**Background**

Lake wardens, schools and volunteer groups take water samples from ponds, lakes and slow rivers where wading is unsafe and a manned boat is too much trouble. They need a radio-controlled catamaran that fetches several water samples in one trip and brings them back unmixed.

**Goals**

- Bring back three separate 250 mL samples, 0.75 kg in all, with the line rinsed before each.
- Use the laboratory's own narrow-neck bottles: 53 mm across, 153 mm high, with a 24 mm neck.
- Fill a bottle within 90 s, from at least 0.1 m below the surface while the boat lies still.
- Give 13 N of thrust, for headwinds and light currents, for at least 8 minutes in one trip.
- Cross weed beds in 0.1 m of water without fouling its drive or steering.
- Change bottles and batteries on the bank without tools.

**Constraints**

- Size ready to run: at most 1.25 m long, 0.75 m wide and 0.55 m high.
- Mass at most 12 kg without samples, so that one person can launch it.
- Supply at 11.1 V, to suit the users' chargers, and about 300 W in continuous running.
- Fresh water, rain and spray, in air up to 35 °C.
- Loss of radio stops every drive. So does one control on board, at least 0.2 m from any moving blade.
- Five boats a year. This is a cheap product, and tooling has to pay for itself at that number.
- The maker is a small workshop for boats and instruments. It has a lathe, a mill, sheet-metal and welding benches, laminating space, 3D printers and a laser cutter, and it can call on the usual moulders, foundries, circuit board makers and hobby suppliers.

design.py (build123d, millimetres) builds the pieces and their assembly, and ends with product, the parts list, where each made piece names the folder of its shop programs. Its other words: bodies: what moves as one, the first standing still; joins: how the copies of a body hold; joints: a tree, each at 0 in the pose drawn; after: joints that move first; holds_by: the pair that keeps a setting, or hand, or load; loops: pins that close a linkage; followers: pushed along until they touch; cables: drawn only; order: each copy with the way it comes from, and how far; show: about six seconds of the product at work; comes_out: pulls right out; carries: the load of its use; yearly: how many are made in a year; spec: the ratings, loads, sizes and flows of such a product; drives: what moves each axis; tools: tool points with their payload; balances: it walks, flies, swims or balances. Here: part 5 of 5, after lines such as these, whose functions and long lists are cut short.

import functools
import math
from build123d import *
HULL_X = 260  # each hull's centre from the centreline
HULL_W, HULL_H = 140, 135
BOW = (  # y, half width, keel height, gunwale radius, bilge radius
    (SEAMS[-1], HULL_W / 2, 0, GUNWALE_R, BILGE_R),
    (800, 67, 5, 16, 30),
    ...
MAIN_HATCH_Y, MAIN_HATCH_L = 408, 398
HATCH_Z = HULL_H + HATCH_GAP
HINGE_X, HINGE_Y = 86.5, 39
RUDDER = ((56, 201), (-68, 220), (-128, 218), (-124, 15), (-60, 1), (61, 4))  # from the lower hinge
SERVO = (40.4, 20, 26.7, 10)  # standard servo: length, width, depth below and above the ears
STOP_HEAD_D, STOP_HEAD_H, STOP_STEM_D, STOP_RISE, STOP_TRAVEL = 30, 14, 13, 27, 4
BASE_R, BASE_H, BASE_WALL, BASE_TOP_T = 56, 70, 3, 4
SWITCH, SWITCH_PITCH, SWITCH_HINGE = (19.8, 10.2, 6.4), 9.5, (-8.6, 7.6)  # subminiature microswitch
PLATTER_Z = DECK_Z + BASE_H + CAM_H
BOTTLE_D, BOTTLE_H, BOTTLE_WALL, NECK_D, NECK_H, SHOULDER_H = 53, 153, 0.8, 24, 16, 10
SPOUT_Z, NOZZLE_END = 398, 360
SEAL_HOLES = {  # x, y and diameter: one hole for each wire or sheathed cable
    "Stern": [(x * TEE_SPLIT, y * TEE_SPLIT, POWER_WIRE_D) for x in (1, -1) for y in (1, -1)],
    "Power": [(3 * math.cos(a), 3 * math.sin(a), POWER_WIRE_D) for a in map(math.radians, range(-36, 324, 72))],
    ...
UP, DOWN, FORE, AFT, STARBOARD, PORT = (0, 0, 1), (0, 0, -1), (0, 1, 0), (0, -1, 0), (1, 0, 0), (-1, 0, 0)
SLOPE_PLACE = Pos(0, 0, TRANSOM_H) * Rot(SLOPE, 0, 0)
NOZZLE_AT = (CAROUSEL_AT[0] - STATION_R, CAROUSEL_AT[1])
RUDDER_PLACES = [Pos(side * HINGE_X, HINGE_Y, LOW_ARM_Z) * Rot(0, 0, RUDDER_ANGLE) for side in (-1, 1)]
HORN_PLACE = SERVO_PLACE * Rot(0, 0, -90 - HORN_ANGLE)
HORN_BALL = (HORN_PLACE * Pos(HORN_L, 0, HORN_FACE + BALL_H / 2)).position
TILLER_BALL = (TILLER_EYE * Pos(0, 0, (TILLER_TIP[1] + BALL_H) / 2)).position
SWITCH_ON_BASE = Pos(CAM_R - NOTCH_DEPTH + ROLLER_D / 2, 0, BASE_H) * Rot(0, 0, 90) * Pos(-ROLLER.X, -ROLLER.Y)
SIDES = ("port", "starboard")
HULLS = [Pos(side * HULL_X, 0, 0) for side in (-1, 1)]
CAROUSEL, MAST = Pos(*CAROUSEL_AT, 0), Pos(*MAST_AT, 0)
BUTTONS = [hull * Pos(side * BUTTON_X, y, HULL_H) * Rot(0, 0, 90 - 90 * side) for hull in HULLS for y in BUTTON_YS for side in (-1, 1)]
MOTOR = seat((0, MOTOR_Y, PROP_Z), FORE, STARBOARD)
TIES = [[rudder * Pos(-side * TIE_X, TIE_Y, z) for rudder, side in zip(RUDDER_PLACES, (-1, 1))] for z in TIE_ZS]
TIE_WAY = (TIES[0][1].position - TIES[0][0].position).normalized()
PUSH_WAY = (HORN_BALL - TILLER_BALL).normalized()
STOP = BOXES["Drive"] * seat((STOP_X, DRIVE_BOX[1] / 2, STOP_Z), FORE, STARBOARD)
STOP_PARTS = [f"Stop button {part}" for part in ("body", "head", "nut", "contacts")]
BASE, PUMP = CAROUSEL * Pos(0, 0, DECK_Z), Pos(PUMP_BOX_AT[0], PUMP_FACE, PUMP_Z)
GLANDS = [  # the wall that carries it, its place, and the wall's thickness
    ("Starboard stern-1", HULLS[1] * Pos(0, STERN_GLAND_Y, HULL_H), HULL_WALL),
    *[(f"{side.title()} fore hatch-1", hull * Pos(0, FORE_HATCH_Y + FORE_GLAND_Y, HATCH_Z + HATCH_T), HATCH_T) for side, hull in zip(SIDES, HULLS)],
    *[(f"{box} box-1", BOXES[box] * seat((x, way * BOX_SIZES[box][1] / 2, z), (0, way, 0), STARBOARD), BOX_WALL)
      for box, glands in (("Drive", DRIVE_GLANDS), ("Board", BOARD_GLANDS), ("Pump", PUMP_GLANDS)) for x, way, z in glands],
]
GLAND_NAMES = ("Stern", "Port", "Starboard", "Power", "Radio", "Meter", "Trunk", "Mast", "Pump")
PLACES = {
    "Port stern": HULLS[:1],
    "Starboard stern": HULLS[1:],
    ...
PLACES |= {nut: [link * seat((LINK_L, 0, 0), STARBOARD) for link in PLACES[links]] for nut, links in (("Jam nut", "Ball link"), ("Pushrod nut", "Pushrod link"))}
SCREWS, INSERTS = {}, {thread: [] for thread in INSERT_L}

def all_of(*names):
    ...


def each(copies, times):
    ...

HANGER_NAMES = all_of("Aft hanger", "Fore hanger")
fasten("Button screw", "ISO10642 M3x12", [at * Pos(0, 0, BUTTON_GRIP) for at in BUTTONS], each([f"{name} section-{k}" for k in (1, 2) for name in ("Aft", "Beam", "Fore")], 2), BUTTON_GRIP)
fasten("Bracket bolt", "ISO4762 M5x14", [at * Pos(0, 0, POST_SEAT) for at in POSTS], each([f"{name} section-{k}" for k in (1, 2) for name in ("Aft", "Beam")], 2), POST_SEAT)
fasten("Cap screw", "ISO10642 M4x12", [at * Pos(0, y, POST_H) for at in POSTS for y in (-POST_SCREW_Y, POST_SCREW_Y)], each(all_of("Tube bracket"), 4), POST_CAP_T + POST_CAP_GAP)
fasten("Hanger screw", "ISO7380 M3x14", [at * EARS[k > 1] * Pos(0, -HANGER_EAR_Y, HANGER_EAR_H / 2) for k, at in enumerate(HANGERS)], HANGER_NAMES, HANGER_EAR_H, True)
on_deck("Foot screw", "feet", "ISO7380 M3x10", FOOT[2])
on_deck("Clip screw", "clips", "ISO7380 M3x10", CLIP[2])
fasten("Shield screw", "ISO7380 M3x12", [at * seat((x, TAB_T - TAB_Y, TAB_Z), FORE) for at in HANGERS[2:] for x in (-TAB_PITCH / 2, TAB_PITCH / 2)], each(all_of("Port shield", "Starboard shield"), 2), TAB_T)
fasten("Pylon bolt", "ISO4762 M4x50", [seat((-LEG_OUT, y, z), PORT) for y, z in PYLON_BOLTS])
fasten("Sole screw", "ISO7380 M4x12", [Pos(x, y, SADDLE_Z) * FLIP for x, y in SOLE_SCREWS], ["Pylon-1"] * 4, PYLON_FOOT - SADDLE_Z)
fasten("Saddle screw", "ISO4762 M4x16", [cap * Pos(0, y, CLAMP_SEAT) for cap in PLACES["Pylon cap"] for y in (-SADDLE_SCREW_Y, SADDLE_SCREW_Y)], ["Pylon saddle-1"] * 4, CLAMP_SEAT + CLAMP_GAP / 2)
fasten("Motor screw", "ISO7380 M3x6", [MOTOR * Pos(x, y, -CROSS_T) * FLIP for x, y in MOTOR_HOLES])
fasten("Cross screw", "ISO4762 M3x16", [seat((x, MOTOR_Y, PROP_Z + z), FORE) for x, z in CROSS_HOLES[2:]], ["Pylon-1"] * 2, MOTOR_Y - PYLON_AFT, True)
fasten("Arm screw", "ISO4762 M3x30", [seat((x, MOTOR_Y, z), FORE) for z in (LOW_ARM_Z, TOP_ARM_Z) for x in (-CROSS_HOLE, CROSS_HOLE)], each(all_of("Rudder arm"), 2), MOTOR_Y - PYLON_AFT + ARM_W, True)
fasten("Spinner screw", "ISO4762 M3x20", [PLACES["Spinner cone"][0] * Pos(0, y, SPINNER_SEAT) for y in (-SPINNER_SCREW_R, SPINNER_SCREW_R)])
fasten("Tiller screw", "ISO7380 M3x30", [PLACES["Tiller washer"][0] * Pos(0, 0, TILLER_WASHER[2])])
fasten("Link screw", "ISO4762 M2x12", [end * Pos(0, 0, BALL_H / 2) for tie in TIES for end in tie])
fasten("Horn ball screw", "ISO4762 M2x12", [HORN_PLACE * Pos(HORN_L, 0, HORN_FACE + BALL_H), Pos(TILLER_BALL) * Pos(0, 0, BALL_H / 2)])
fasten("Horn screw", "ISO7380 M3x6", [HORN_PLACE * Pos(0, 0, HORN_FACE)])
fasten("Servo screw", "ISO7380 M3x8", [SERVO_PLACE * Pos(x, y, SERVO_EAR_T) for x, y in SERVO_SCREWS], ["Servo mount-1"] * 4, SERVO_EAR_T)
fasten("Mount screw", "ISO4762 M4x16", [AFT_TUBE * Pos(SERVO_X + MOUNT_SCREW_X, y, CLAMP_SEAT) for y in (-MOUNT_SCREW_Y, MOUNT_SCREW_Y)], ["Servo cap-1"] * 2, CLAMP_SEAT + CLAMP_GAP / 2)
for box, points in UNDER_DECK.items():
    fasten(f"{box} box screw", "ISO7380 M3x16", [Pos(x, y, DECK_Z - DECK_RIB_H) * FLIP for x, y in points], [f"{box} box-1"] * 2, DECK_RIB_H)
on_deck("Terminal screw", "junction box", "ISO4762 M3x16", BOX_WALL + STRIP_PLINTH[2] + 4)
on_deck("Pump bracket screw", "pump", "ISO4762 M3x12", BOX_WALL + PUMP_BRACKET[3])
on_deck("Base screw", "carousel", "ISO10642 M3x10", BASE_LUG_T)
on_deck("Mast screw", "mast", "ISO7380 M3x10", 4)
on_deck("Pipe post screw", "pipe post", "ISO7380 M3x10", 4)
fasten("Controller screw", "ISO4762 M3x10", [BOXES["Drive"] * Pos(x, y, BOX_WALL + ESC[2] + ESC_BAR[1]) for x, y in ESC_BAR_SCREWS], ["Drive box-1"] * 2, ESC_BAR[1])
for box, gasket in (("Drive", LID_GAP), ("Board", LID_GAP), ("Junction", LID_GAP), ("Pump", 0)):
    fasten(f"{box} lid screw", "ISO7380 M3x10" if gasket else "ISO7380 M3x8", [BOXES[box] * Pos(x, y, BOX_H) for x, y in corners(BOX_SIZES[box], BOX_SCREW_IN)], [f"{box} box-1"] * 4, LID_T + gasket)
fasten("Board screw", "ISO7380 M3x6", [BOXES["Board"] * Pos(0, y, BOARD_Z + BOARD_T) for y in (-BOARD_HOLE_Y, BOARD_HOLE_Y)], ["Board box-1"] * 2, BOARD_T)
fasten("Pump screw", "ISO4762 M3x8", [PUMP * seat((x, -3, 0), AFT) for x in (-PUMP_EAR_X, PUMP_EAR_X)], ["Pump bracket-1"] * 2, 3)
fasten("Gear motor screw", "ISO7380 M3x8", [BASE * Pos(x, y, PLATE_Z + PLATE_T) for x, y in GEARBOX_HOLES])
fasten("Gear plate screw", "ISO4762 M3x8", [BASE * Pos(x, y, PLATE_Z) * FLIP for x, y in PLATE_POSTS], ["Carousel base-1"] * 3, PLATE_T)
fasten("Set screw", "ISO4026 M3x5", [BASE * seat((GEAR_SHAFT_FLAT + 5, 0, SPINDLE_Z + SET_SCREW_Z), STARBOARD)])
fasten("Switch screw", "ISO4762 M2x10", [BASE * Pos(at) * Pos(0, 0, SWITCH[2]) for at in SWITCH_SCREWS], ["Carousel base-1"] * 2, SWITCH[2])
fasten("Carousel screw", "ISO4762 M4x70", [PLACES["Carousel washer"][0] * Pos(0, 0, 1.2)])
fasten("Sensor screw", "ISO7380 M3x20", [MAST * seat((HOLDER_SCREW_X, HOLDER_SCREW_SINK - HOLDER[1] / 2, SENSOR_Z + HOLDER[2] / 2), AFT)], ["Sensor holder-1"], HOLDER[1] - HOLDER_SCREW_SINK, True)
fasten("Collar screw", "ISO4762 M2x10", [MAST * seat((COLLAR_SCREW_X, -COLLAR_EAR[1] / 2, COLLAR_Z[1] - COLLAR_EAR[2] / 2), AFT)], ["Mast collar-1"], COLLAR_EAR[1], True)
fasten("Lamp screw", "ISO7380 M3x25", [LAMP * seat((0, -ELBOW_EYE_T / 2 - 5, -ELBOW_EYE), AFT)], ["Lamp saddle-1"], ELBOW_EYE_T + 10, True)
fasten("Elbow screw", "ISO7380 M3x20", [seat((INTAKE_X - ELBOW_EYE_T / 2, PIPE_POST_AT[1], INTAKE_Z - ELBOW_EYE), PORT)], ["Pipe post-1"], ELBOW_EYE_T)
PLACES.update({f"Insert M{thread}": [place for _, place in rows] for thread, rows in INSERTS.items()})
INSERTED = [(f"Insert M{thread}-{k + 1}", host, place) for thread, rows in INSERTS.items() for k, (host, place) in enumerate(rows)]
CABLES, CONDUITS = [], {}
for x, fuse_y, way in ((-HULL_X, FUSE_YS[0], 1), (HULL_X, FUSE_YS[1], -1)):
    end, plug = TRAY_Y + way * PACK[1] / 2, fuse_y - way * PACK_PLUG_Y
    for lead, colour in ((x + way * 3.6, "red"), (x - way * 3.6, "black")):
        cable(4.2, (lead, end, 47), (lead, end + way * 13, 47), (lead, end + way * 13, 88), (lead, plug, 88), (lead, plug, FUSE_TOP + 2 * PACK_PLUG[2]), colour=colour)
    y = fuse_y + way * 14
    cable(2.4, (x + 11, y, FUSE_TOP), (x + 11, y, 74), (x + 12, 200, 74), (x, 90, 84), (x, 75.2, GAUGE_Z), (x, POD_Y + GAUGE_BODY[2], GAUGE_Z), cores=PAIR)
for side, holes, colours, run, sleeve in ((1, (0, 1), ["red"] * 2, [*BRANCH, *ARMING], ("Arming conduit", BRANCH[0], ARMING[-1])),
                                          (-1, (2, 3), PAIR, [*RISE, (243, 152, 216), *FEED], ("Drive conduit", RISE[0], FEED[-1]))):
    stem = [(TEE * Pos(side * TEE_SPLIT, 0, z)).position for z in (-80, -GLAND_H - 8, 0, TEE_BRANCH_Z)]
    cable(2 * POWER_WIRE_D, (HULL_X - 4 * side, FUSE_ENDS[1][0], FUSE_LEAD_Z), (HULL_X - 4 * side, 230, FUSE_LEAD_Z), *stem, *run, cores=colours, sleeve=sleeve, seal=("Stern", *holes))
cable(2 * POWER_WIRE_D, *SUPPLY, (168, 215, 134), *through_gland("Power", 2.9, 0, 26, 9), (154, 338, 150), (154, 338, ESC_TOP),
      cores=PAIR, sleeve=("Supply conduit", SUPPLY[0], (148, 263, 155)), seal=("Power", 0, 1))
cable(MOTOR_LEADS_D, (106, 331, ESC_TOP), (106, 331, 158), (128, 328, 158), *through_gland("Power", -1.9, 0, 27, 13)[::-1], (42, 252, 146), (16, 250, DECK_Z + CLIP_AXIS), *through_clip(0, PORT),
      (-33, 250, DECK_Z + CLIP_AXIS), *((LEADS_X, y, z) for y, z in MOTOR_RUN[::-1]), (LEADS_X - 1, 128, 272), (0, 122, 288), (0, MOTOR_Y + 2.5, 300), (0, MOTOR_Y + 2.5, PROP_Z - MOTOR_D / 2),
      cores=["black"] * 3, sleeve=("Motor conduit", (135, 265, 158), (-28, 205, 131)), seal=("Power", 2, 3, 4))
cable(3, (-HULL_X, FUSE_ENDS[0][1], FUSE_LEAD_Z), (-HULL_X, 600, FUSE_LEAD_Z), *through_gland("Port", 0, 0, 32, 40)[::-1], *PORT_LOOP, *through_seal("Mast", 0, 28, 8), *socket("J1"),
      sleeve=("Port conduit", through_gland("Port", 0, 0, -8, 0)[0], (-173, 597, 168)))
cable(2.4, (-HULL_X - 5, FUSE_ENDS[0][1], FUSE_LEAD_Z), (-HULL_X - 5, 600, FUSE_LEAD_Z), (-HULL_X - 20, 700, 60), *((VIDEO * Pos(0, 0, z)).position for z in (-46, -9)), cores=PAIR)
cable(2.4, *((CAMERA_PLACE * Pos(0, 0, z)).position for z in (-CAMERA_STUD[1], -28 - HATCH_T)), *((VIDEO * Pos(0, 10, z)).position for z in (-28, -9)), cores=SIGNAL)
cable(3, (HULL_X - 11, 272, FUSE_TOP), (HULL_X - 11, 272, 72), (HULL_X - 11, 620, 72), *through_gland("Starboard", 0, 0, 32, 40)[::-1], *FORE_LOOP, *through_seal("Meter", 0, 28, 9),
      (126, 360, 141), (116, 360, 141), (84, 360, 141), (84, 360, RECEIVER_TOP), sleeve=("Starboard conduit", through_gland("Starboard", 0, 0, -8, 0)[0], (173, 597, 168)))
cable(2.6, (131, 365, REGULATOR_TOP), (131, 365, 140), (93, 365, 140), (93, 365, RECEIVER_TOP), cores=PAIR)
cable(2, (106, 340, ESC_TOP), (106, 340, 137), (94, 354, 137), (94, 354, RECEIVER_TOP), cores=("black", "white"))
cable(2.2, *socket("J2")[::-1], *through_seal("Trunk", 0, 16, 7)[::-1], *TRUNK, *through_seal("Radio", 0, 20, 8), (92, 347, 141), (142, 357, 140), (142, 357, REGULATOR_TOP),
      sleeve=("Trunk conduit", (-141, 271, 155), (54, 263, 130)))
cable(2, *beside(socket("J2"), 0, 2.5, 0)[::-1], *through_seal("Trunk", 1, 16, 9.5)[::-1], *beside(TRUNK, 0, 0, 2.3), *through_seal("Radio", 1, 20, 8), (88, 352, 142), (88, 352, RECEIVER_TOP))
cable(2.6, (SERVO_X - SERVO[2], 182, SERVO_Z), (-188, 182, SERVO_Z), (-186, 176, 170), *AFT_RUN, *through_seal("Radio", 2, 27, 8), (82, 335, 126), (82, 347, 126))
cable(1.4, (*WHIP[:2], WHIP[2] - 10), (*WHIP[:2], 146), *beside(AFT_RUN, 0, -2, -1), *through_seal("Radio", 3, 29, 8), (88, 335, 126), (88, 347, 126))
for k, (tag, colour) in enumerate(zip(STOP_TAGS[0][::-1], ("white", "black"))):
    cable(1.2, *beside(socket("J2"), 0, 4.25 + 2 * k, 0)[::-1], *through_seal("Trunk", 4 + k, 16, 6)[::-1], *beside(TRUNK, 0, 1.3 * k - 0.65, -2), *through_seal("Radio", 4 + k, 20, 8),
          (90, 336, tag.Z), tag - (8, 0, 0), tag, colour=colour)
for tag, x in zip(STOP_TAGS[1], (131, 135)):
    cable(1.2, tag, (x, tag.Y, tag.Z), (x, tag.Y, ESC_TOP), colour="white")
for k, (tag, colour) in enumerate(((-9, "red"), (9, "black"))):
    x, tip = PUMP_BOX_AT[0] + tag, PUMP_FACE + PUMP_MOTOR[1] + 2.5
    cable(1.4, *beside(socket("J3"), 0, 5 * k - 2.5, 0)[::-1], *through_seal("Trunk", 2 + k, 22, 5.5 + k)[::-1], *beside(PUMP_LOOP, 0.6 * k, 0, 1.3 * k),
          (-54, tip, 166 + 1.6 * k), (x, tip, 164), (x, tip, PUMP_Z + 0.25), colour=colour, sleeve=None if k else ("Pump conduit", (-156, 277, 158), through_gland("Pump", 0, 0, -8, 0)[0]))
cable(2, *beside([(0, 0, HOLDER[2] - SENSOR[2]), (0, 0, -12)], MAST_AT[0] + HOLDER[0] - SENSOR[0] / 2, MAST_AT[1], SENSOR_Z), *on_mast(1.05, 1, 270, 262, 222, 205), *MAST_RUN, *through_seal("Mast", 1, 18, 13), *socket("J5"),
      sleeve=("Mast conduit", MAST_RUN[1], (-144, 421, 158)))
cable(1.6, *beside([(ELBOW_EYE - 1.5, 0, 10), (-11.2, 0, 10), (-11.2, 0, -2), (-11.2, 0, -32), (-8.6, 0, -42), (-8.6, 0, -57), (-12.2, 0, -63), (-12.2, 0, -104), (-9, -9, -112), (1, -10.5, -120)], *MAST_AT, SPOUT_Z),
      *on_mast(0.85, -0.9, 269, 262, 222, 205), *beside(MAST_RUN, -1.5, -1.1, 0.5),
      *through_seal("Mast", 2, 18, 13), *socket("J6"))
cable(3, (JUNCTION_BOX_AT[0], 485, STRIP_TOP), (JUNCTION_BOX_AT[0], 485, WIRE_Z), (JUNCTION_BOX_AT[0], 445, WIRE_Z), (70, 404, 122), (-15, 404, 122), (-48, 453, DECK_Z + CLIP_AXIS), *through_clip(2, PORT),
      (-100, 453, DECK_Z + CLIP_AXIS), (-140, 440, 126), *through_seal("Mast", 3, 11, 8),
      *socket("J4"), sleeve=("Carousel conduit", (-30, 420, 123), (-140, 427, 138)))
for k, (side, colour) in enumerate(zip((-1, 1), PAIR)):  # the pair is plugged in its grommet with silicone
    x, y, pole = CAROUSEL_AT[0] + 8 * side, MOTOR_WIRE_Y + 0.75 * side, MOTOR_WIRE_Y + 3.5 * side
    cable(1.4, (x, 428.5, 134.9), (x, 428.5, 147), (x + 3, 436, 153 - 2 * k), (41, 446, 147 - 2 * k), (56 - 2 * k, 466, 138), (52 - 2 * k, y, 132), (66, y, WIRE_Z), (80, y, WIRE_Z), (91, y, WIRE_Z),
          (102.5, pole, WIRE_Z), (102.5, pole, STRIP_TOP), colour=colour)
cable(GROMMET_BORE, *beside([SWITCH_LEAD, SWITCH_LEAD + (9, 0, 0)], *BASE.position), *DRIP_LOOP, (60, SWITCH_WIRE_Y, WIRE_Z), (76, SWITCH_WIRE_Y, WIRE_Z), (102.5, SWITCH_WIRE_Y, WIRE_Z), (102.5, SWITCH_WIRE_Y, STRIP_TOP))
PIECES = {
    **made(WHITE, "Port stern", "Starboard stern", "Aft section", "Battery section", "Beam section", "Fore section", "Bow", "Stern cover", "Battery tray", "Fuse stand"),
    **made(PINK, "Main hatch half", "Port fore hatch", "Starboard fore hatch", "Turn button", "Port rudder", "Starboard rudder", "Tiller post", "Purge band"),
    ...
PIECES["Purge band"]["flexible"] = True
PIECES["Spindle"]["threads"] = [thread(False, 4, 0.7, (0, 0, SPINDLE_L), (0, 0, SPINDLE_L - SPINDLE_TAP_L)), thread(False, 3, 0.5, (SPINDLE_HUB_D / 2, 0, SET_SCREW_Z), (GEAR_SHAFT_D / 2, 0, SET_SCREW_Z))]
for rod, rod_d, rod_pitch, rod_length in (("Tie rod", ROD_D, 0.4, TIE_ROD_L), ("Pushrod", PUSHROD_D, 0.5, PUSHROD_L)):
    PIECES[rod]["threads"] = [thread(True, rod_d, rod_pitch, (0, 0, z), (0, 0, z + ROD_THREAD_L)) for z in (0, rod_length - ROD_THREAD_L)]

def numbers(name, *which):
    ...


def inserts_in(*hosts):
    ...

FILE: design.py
BODIES = {
    "boat": [],
    "propeller": all_of("Motor bell", "Spinner plate", "Propeller", "Propeller washer", "Propeller nut", "Spinner cone", "Spinner screw"),
    "servo horn": all_of("Servo output", "Servo horn", "Horn screw") + ["Horn ball screw-1", "Horn nut-1", "Pushrod ball-1"],
    "pushrod": all_of("Pushrod", "Pushrod link", "Pushrod nut"),
    "port rudder": all_of("Port rudder", "Tiller post", "Tiller horn", "Tiller washer", "Tiller screw") + ["Horn ball screw-2", "Horn nut-2", "Pushrod ball-2"] + numbers("Hinge pin", 1, 2)
    + [copy for name in ("Link ball", "Link screw", "Link nut") for copy in numbers(name, 1, 3)],
    "starboard rudder": ["Starboard rudder-1"] + numbers("Hinge pin", 3, 4) + [copy for name in ("Link ball", "Link screw", "Link nut") for copy in numbers(name, 2, 4)],
    "lower tie": ["Tie rod-1"] + numbers("Ball link", 1, 2) + numbers("Jam nut", 1, 2),
    "upper tie": ["Tie rod-2"] + numbers("Ball link", 3, 4) + numbers("Jam nut", 3, 4),
    "carousel": all_of("Gear motor shaft", "Spindle", "Set screw", "Bearing inner ring", "Bearing spacer", "Index cam", "Platter", "Ring plate", "Carousel washer", "Carousel screw",
                       "Sample bottle", "Purge bottle", "Purge band"),
    "switch lever": ["Index switch lever-1"],
    "pump rotor": ["Pump rotor-1"],
    "stop button": ["Stop button head-1"],
    **{f"button {k}": [copy] for k, copy in enumerate(all_of("Turn button"), 1)},
    **{f"{side} hatch": numbers("Main hatch half", 2 * k - 1, 2 * k) + [f"Main gasket-{k}"] for k, side in enumerate(SIDES, 1)},
}
MOVING = {copy for body in BODIES.values() for copy in body}
BODIES["boat"] = [copy for copy in all_of(*PLACES) if copy not in MOVING]

SECTIONS = [[f"{side.title()} stern-1", *(f"{name}-{k + 1}" for name in ("Aft section", "Battery section", "Beam section", "Fore section", "Bow"))] for k, side in enumerate(SIDES)]
PANELS = ["Deck port aft-1", "Deck starboard aft-1", "Deck starboard fore-1", "Deck port fore-1"]
TUBES = all_of("Cross tube", "Fore cross tube")
PINNED = dict(zip([*all_of("Post cap")[1::2], "Pylon saddle-1", "Servo mount-1"], all_of("Tube pin")))
JOINS = [[name, host, "press"] for name, host, _ in INSERTED]  # the knurled inserts are melted in
for k, (side, sections) in enumerate(zip(SIDES, SECTIONS), 1):
    JOINS += [[a, b, "glue"] for a, b in zip(sections, sections[1:])]
    JOINS += [[a, b, "glue"] for a, b in (
        (f"Stern cover-{k}", sections[0]), (f"Battery tray-{k}", sections[2]), (f"Main hatch half-{2 * k - 1}", f"Main hatch half-{2 * k}"),
        (f"Main gasket-{k}", f"Main hatch half-{2 * k - 1}"), (f"Main gasket-{k}", f"Main hatch half-{2 * k}"), (f"Fore gasket-{k}", f"{side.title()} fore hatch-1"))]
    JOINS += [[strap, held, "tie"] for strap in numbers("Battery strap", 2 * k - 1, 2 * k) for held in (f"Battery-{k}", f"Battery tray-{k}")]
# Printed pieces and the mast are bonded with epoxy; gaskets, vents and clips are self-adhesive; electrics, tee, upper hinge pins and lamp sit in silicone, and can be pulled.
JOINS += [[a, b, "glue"] for a, b in (
    *zip(PANELS, PANELS[1:] + PANELS[:1]), ("Port shield-1", "Starboard shield-1"), ("Fuse stand-1", "Beam section-1"), ("Fuse stand-2", "Aft section-2"),
    *zip(all_of("System fuse", "Drive fuse"), all_of("Fuse stand")), ("Mast collar-1", "Mast-1"), ("Conduit tee-1", "Gland-1"), *zip(all_of("Hull vent"), all_of("Beam section")),
    ("Pump box-1", "Pump tray-1"), *zip(all_of("Conduit clip"), ("Deck port aft-1", "Deck starboard aft-1", "Deck port fore-1")),
    ("Drive gasket-1", "Drive lid-1"), ("Board gasket-1", "Board lid-1"), ("Junction gasket-1", "Junction lid-1"), *((unit, "Drive box-1") for unit in all_of("Speed controller", "Receiver", "Regulator")),
    *zip(numbers("Hinge pin", 2, 4), all_of("Port rudder", "Starboard rudder")), ("Whip antenna-1", "Servo mount-1"), ("Mast-1", "Mast foot-1"),
    ("Level sensor-1", "Sensor holder-1"), ("Lamp-1", "Lamp saddle-1"), ("Lamp dome-1", "Lamp saddle-1"))]
JOINS += [[a, b, "clamp"] for a, b in (
    *((cap, TUBES[k // 2 % 2]) for k, cap in enumerate(all_of("Post cap"))), *zip(HANGER_NAMES, each(TUBES, 2)),
    ("Pylon saddle-1", "Cross tube-1"), ("Servo mount-1", "Cross tube-1"), ("Sensor holder-1", "Mast-1"), ("Mast collar-1", "Elbow-1"),
    *zip(all_of("Conduit clip"), all_of("Motor conduit", "Trunk conduit", "Carousel conduit")))]
JOINS += [[tie, "Mast-1", "tie"] for tie in all_of("Conduit tie", "Lead tie")] + [["Conduit tie-1", "Mast conduit-1", "tie"]]
JOINS += [[tie, host, "tie"] for tie, host in zip(all_of("Motor tie"), ("Pylon-1", "Pylon-1", "Pylon saddle-1"))]
JOINS += [[gland, f"{name} seal-1" if name in SEAL_HOLES else f"{name} conduit-1", "clamp"] for gland, name in zip(all_of("Gland"), GLAND_NAMES)]
JOINS += [[dowel, host, "press"] for host, dowel in PINNED.items()]
JOINS += [[wire, rudder, "press"] for wire, rudder in zip(numbers("Hinge pin", 1, 3), all_of("Port rudder", "Starboard rudder"))]
JOINS += [[a, b, "press"] for a, b in (  # each push-fit fitting grips with a toothed collet over an O-ring
    ("Elbow-1", "Spout arm-1"), ("Elbow-2", "Spout arm-1"), ("Elbow-2", "Nozzle-1"), ("Elbow-1", "Hose stem-1"), ("Elbow-3", "Hose stem-2"), ("Elbow-3", "Intake pipe-1"),
    ("Elbow-4", "Intake pipe-1"), ("Elbow-4", "Intake riser-1"), ("Reducer-1", "Intake riser-1"))]
JOINS += [[a, b, "press"] for a, b in (
    *((ring, "Carousel base-1") for ring in all_of("Bearing outer ring")), ("Purge band-1", "Purge bottle-1"), *zip(all_of("Pack plug"), all_of("System fuse", "Drive fuse")),
    ("Intake hose-1", "Reducer-1"), ("Intake hose-1", "Strainer-1"), ("Suction hose-1", "Hose stem-2"), ("Suction hose-1", "Pump union-1"),
    ("Pump hose-1", "Pump union-1"), ("Pump hose-1", "Pump union-2"), ("Delivery hose-1", "Pump union-2"), ("Delivery hose-1", "Hose stem-1"))]
JOINS += [[a, b, "clamp"] for a, b in (  # backshells and tee are hinged clips that close on the conduit
    ("Arming conduit-1", "Arming plug-1"), ("Drive conduit-1", "Drive connector-1"), ("Supply conduit-1", "Drive connector-1"), ("Arming conduit-1", "Conduit tee-1"), ("Drive conduit-1", "Conduit tee-1"))]
JOINS += [[gauge, cover, "snap"] for gauge, cover in zip(all_of("Gauge"), all_of("Stern cover"))]
JOINS += [[copy, "Platter-1", "rests"] for copy in all_of("Sample bottle", "Purge bottle")]


# ---------------------------------------------------------------- order of assembly
def way_of(place):
    return [round(v, 5) for v in (place * Pos(0, 0, 1)).position - place.position]


def put(what, way=None, travel=30):
    step = {"put": [what] if isinstance(what, str) else list(what)}
    return step | {"from": list(way), "travel": travel} if way else step


def along_axes(what, travel=None):
    """Steps that bring these copies in along their own z; those that point one way go in together."""
    ways = {}
    for copy in what:
        name, _, k = copy.rpartition("-")
        ways.setdefault((name, *way_of(PLACES[name][int(k) - 1])), []).append(copy)
    return [put(some, way, travel or (int(SCREWS[name].split("x")[1]) + 6 if name in SCREWS else 12)) for (name, *way), some in ways.items()]


def screws(*names):
    return along_axes(all_of(*names))


def glands_in(host):
    which = [k + 1 for k, row in enumerate(GLANDS) if row[0] == host]
    seals = [f"{GLAND_NAMES[k - 1]} seal-1" for k in which if GLAND_NAMES[k - 1] in SEAL_HOLES]
    return along_axes(numbers("Gland", *which)) + along_axes(numbers("Gland nut", *which), 8) + along_axes(seals)


def round_about(what, *moves):
    return {"put": list(what), "path": [[round(v, 3) for v in Vector(way) * length] for way, length in moves]}


def threaded(copy):
    return {"put": [copy], "in_place": "threaded"}


def group(name, *steps):
    return {"group": name, "steps": [step for item in steps for step in (item if isinstance(item, list) else [item])]}

def fitted(copy, way, travel=30, *more):
    """A piece gets its inserts, pin, glands and the steps in more on the bench, and then comes in."""
    dowel = [put(PINNED[copy], UP if copy == "Pylon saddle-1" else DOWN)] if copy in PINNED else []
    steps = along_axes(inserts_in(copy)) + dowel + glands_in(copy) + [step for item in more for step in (item if isinstance(item, list) else [item])]
    return [group(copy.lower().replace("-", " "), put(copy), steps), put("@" + copy.lower().replace("-", " "), way, travel)] if steps else [put(copy, way, travel)]


def hull_steps(k):
    side, sections = SIDES[k - 1], SECTIONS[k - 1]
    pair = lambda name, count: numbers(name, *range(count * (k - 1) + 1, count * k + 1))
    video = [put("Camera-1", UP), put("Camera nut-1", DOWN), put("Video transmitter-1", DOWN, 45), put("Video socket nut-1", UP),
             put(all_of("Video antenna plug", "Video antenna stem", "Video antenna head"), UP)] if k == 1 else []
    stern_gland = [put("Gland-1", UP, 12), round_about(["Gland nut-1"], (DOWN, 30), (FORE, 60)), put("Stern seal-1", UP, 12)] if k == 2 else []
    return group(
        f"{side} hull", put(sections[0]), stern_gland, *(fitted(section, FORE, 20) for section in sections[1:]),
        fitted(f"Stern cover-{k}", way_of(SLOPE_PLACE), 20, put([f"Gauge-{k}", f"Gauge bars-{k}"], AFT, 15)),
        put(f"Fuse stand-{k}", UP, 140), put(("System fuse-1", "Drive fuse-1")[k - 1], UP, 140),
        fitted(f"Battery tray-{k}", UP, 140, put(f"Battery-{k}", UP), {"put": pair("Battery strap", 2), "in_place": "tied"}), put(f"Pack plug-{k}", UP, 100),
        fitted(f"Main hatch half-{2 * k - 1}", UP, 40, put(f"Main hatch half-{2 * k}", AFT), put(f"Main gasket-{k}", DOWN, 40)),
        fitted(f"{side.title()} fore hatch-1", UP, 40, put(f"Fore gasket-{k}", DOWN, 40), video),
        put(pair("Turn button", 6), UP), put(pair("Button bush", 6), UP), along_axes(pair("Button screw", 6)), put(f"Hull vent-{k}", UP),
        *(fitted(bracket, UP) for bracket in pair("Tube bracket", 2)), along_axes(pair("Bracket bolt", 4), 50))


def strut_steps(k):
    hanger, foot = HANGER_NAMES[k - 1], f"Strut foot-{k}"
    way = way_of(PLACES["Strut stud"][k - 1])
    return fitted(hanger, STARBOARD, 470, put(f"Strut stud-{k}", way, 15), fitted(foot, way, 15))


def tie_steps(k):
    ends = ((2 * k - 1, -TIE_WAY), (2 * k, TIE_WAY))
    return fitted(f"Tie rod-{k}", UP, 20, *([put(f"Jam nut-{n}", way, 15), put([f"Ball link-{n}", f"Link ball-{n}"], way, 15)] for n, way in ends))


# The brackets' bolts stay a turn loose until both tubes are in, and are then drawn tight through the tubes' holes. The deck is the jig for the hangers.
ORDER = group(
    "boat",
    hull_steps(1), put("@port hull"), put(TUBES, STARBOARD, 130), *(strut_steps(k) for k in (1, 2, 3, 4)),
    hull_steps(2), put("@starboard hull", STARBOARD, 130), *(fitted(cap, UP) for cap in all_of("Post cap")), screws("Cap screw"),
    group("deck", put(PANELS[0]), put(PANELS[1], STARBOARD), put(PANELS[2], FORE), put(PANELS[3], FORE), along_axes(inserts_in(*PANELS)), put(all_of("Deck clip"), UP), screws("Clip screw")),
    put("@deck", DOWN, 40), screws("Foot screw", "Hanger screw"),
    fitted("Port shield-1", FORE, 90, fitted("Starboard shield-1", STARBOARD)), screws("Shield screw"),
    fitted("Pipe post-1", UP, 50), screws("Pipe post screw"),
    fitted("Elbow-3", UP, 170, put("Hose stem-2", DOWN), put("Intake pipe-1", AFT), put("Elbow-4", AFT), put("Intake riser-1", DOWN), put("Reducer-1", DOWN)),
    screws("Elbow screw"), fitted("Intake hose-1", DOWN, 15, put("Strainer-1", AFT)),
    fitted("Drive box-1", UP, 70), screws("Drive box screw"), round_about(["Regulator-1"], (UP, 15), (AFT, 8), (UP, 60)), put(all_of("Speed controller", "Receiver"), UP, 90), put("Controller bar-1", UP, 70), along_axes(all_of("Controller screw"), 60),
    put(all_of(*STOP_PARTS[:2]), FORE, 15), *(round_about([copy], (AFT, 10), (UP, 50)) for copy in all_of(*STOP_PARTS[2:])),
    fitted("Drive lid-1", UP, 15, put("Drive gasket-1", DOWN)), screws("Drive lid screw"),
    fitted("Board box-1", UP, 70), screws("Board box screw"), put("Sampler board-1", UP, 60), screws("Board screw"), fitted("Board lid-1", UP, 15, put("Board gasket-1", DOWN)), screws("Board lid screw"),
    fitted("Pump tray-1", UP, 70), fitted("Pump bracket-1", UP, 70, put(all_of("Pump", "Pump rotor", "Pump union"), AFT, 65), threaded("Pump hose-1"), screws("Pump screw")),
    screws("Pump bracket screw"), threaded("Suction hose-1"),
    fitted("Pump box-1", UP, 45), put("Pump lid-1", UP, 15), screws("Pump lid screw"),
    fitted("Carousel base-1", UP, 100, put(["Bearing inner ring-1", "Bearing outer ring-1"], DOWN, 80), put("Bearing spacer-1", UP, 20), put(["Bearing inner ring-2", "Bearing outer ring-2"], UP, 15),
           fitted("Gear plate-1", DOWN, 125, put(["Gear motor-1", "Gear motor shaft-1"], DOWN), screws("Gear motor screw"), put("Spindle-1", UP), screws("Set screw")), screws("Gear plate screw")),
    screws("Base screw"),
    fitted("Junction box-1", UP, 70, along_axes(all_of("Grommet"), 8)), put("Terminal strip-1", UP, 70), screws("Terminal screw"),
    fitted("Junction lid-1", UP, 15, put("Junction gasket-1", DOWN)), screws("Junction lid screw"),
    put("Index cam-1", UP), put(["Index switch-1", "Index switch lever-1"], STARBOARD, 40), screws("Switch screw"),
    put("Platter-1", UP), put("Ring plate-1", UP), put("Carousel washer-1", UP), screws("Carousel screw"),
    put(all_of("Sample bottle"), UP, 80), fitted("Purge bottle-1", UP, 80, put("Purge band-1", UP, 50)),
    put("Mast foot-1", UP), screws("Mast screw"), put("Mast-1", UP), fitted("Sensor holder-1", UP, 85, put(all_of("Level sensor", "Level sensor plate"), UP, 35)), screws("Sensor screw"),
    threaded("Delivery hose-1"), put("Hose stem-1", UP), fitted("Mast collar-1", UP),  # the hose's end is drawn out of the open mast to take the stem
    fitted("Elbow-1", UP, 35, put("Spout arm-1", STARBOARD), put("Elbow-2", STARBOARD), put("Nozzle-1", DOWN),
           fitted("Lamp saddle-1", UP, 30, put("Lamp-1", UP), put("Lamp dome-1", UP)), screws("Lamp screw")),
    screws("Collar screw"),
    fitted("Pylon saddle-1", DOWN, 25), put(all_of("Pylon cap"), UP), screws("Saddle screw"),
    fitted("Pylon-1", AFT, 60, fitted("Motor cross-1", FORE, 15, put(all_of("Motor stator", "Motor windings", "Motor bell"), FORE), screws("Motor screw")), screws("Cross screw"),
           fitted("Rudder arm-1", AFT), fitted("Rudder arm-2", AFT), screws("Arm screw")),
    screws("Sole screw", "Pylon bolt", "Pylon nut"),
    fitted("Servo mount-1", UP, 40, put("Whip antenna-1", UP)), fitted("Servo cap-1", DOWN), screws("Mount screw"),
    put(["Servo case-1", "Servo output-1"], STARBOARD, 40), screws("Servo screw"), put("Servo horn-1", STARBOARD), screws("Horn screw"),
    fitted("Port rudder-1", PORT, 30, along_axes(all_of("Tiller washer", "Tiller screw", "Tiller post", "Tiller horn"), 35)), put("Starboard rudder-1", STARBOARD),
    *(round_about([copy], (UP, 32), (way, 40), (AFT, 150)) for copy, way in zip(all_of("Hinge pin"), each((STARBOARD, PORT), 2))),
    tie_steps(1), tie_steps(2), screws("Link screw", "Link nut"),
    group("pushrod", put("Pushrod-1"), *([put(f"Pushrod nut-{k}", way, 15), put([f"Pushrod link-{k}", f"Pushrod ball-{k}"], way, 15)] for k, way in ((1, PUSH_WAY), (2, -PUSH_WAY)))),
    put("@pushrod", UP, 200), screws("Horn ball screw", "Horn nut"),
    put("Spinner plate-1", FORE, 35), put("Propeller-1", FORE, 35), put("Propeller washer-1", FORE), put("Propeller nut-1", FORE), put("Spinner cone-1", FORE, 35), along_axes(all_of("Spinner screw"), 70),
    put("Conduit tee-1", UP, 120), put("Drive connector-1", AFT, 60), put("Arming plug-1", UP, 120), put(all_of("Conduit clip"), UP, 120),
    *(threaded(copy) for copy in all_of(*CONDUITS)), {"put": all_of("Conduit tie", "Lead tie", "Motor tie"), "in_place": "tied"},
)["steps"]

SERVO_RANGE = [-54, 38]  # gives the rudders 35 degrees to each side
BUTTONED = each([copy for k, side in enumerate(SIDES, 1) for copy in (*numbers("Main hatch half", 2 * k, 2 * k - 1), f"{side.title()} fore hatch-1")], 2)
xyz = lambda place: [round(v, 3) for v in (place.position if isinstance(place, Location) else place)]

product = {
    "name": "Water sampling catamaran",
    "yearly": 5,
    "balances": True,  # at the 9.7 kg that it weighs as printed it floats level, at a draft of 45 mm, or 48 with samples
    "pieces": PIECES,
    "bodies": BODIES,
    "joins": JOINS,
    "joints": [
        {"name": "propeller", "type": "hinge", "on": "boat", "moves": "propeller", "at": xyz(MOTOR), "axis": FORE},
        {"name": "steering", "type": "hinge", "on": "boat", "moves": "servo horn", "at": xyz(HORN_PLACE * Pos(0, 0, SERVO[3])), "axis": PORT, "range": SERVO_RANGE},
        {"name": "pushrod", "type": "ball", "on": "servo horn", "moves": "pushrod", "at": xyz(HORN_BALL), "axis": xyz(PUSH_WAY)},
        *({"name": f"{side} rudder", "type": "hinge", "on": "boat", "moves": f"{side} rudder", "at": xyz(place), "axis": UP} for side, place in zip(SIDES, RUDDER_PLACES)),
        *({"name": name, "type": "hinge", "on": "port rudder", "moves": name, "at": xyz(tie[0]), "axis": UP} for name, tie in zip(("lower tie", "upper tie"), TIES)),
        {"name": "carousel", "type": "hinge", "on": "boat", "moves": "carousel", "at": xyz(BASE * Pos(0, 0, BASE_H)), "axis": UP},
        {"name": "index", "type": "hinge", "on": "boat", "moves": "switch lever", "at": xyz(BASE * SWITCH_ON_BASE * Pos(*SWITCH_HINGE, SWITCH[2] / 2)), "axis": DOWN, "range": [0, 13]},
        {"name": "pump", "type": "hinge", "on": "boat", "moves": "pump rotor", "at": xyz(PUMP), "axis": AFT},
        {"name": "stop", "type": "slide", "on": "boat", "moves": "stop button", "at": xyz(STOP * Pos(0, 0, STOP_RISE)), "axis": AFT, "range": [0, STOP_TRAVEL],
         "holds_by": ["Stop button head-1", "Stop button body-1"]},  # it latches when pressed
        *({"name": f"button {k}", "type": "hinge", "on": "boat", "moves": f"button {k}", "at": xyz(place), "axis": UP, "holds_by": [f"Turn button-{k}", hatch]}
          for k, (place, hatch) in enumerate(zip(BUTTONS, BUTTONED), 1)),  # the gasket presses the hatch up against each nose
        *({"name": f"{side} hatch", "type": "slide", "on": "boat", "moves": f"{side} hatch", "at": xyz(HULLS[k] * Pos(0, MAIN_HATCH_Y, HATCH_Z)), "axis": UP, "range": [0, 60], "comes_out": True,
           "holds_by": "hand", "after": {f"button {6 * k + n}": 90 for n in (1, 2, 3, 4)}} for k, side in enumerate(SIDES)),
    ],
    "loops": [
        {"between": ["pushrod", "port rudder"], "at": xyz(TILLER_BALL), "type": "ball", "axis": UP},
        *({"between": [name, "starboard rudder"], "at": xyz(tie[1]), "axis": UP} for name, tie in zip(("lower tie", "upper tie"), TIES)),
    ],
    "followers": [{"joint": "index", "between": ["Index switch lever-1", "Index cam-1"], "toward": -1}],
    "drives": [
        {"joint": "propeller", "by": ["Motor stator-1", "Motor bell-1"], "rated": 0.25, "peak": 0.38, "speed": 51000},
        {"joint": "steering", "by": ["Servo case-1", "Servo output-1"], "rated": 0.6, "peak": 1.8, "speed": 350},
        {"joint": "carousel", "by": ["Gear motor-1", "Gear motor shaft-1"], "rated": 1, "peak": 1.5, "speed": 48},
        {"joint": "pump", "by": ["Pump-1", "Pump rotor-1"], "rated": 0.08, "peak": 0.2, "speed": 1800},
    ],
    "carries": [{"on": ["Platter-1"], "newtons": 7.5}],  # three samples
    "tools": [{"on": "Platter-1", "at": xyz(CAROUSEL * Pos(0, 0, PLATTER_Z + BOTTLE_H / 2)), "payload_kg": 0.75}],
    # Rails. Drive: starboard pack, 11.1 V, 25 A (38 A peak), through its XT60 plug, the 40 A fuse, the arming plug and the drive connector to the
    #   60 A speed controller, whose three leads go to the propeller's motor; all 12 AWG. The arming plug's two wires are a loop in the plus line,
    #   between two terminals of the fuse holder.
    # System: port pack, 11.1 V, 3 A, through its XT60 plug and the 5 A fuse to the sampler board (J1) and its main switch (Q1). The board makes 5 V for
    #   itself, the level sensor (J5) and the index switch (J4), drives the lamp (Q3, J6), the pump either way (U3, J3, 0.5 A) and the gear motor (Q4, J4,
    #   0.3 A, 1.3 A stalled; switched in its plus lead, which is dead at rest), and passes 11.1 V down the trunk (J2) to the regulator.
    # Stop: the latching button on the drive box is also the main switch. One of its two break contacts holds Q1's gate low (J2.5 to J2.6), the other
    #   closes the speed controller's on/off lead. Pressed, or with a wire broken, it turns off the controller, and the receiver, servo, pump and gear
    #   motor with the system rail. After its release the controller waits for neutral throttle, and the board for a new command.
    # Service: with the button released and the arming plug out, radio, steering and sampler work while the propeller has no supply. The plug goes in
    #   after the radio check and comes out before any work on board, each time with the button pressed and one hand round its socket.
    # Sampling: the board turns the carousel until it has timed the long notch, which is the purge station, and stops at each station timed from the
    #   notch's first edge. A fill ends at the level sensor, or at the latest after the pump's time for 250 mL; the pump then runs backward and
    #   empties spout and line, so that nothing drips while the carousel turns. It parks with the purge bottle under the nozzle, where all three samples lift out.
    # Radio: regulator, 6 V, 5 A, for the receiver and the servo (2.6 A stalled). The receiver commands the speed controller, the servo and, up the trunk,
    #   the board; without a signal it stops all motors.
    # Thin leads: each gauge, the receiver's telemetry and the video transmitter hang on the 1 A fuse of their hull. The transmitter feeds the camera.
    "cables": CABLES,
    "order": ORDER,
    "show": [
        {"move": {"propeller": 1080, "steering": SERVO_RANGE[1]}, "seconds": 1.2},
        {"move": {"propeller": 2520, "steering": SERVO_RANGE[0]}, "seconds": 1.4},
        {"move": {"propeller": 3240, "steering": 0}, "seconds": 0.9},
        {"move": {"carousel": 90}, "seconds": 0.9},
        {"move": {"pump": 720}, "seconds": 0.7, "steady": True},
        {"move": {"carousel": 180}, "seconds": 0.9},
        {"move": {"pump": 1440}, "seconds": 0.7, "steady": True},
    ],
    "spec": {
        "size": [BOW[-1][0] - HINGE_Y - RUDDER[2][0], 2 * HULL_X + HULL_W, None],
        "grams": 8750,
        "volts": 11.1,
        "watts": 300,
        "loads": [{"on": "Motor cross-1", "newtons": 13, "way": FORE, "at": xyz(MOTOR)}],  # full thrust
        "flows": [{"of": "water", "bar": 0.3, "in": xyz(PLACES["Strainer"][0] * Pos(0, 0, 1)), "out": [*NOZZLE_AT, NOZZLE_END + 2], "bore": 2.5}],
    },
}
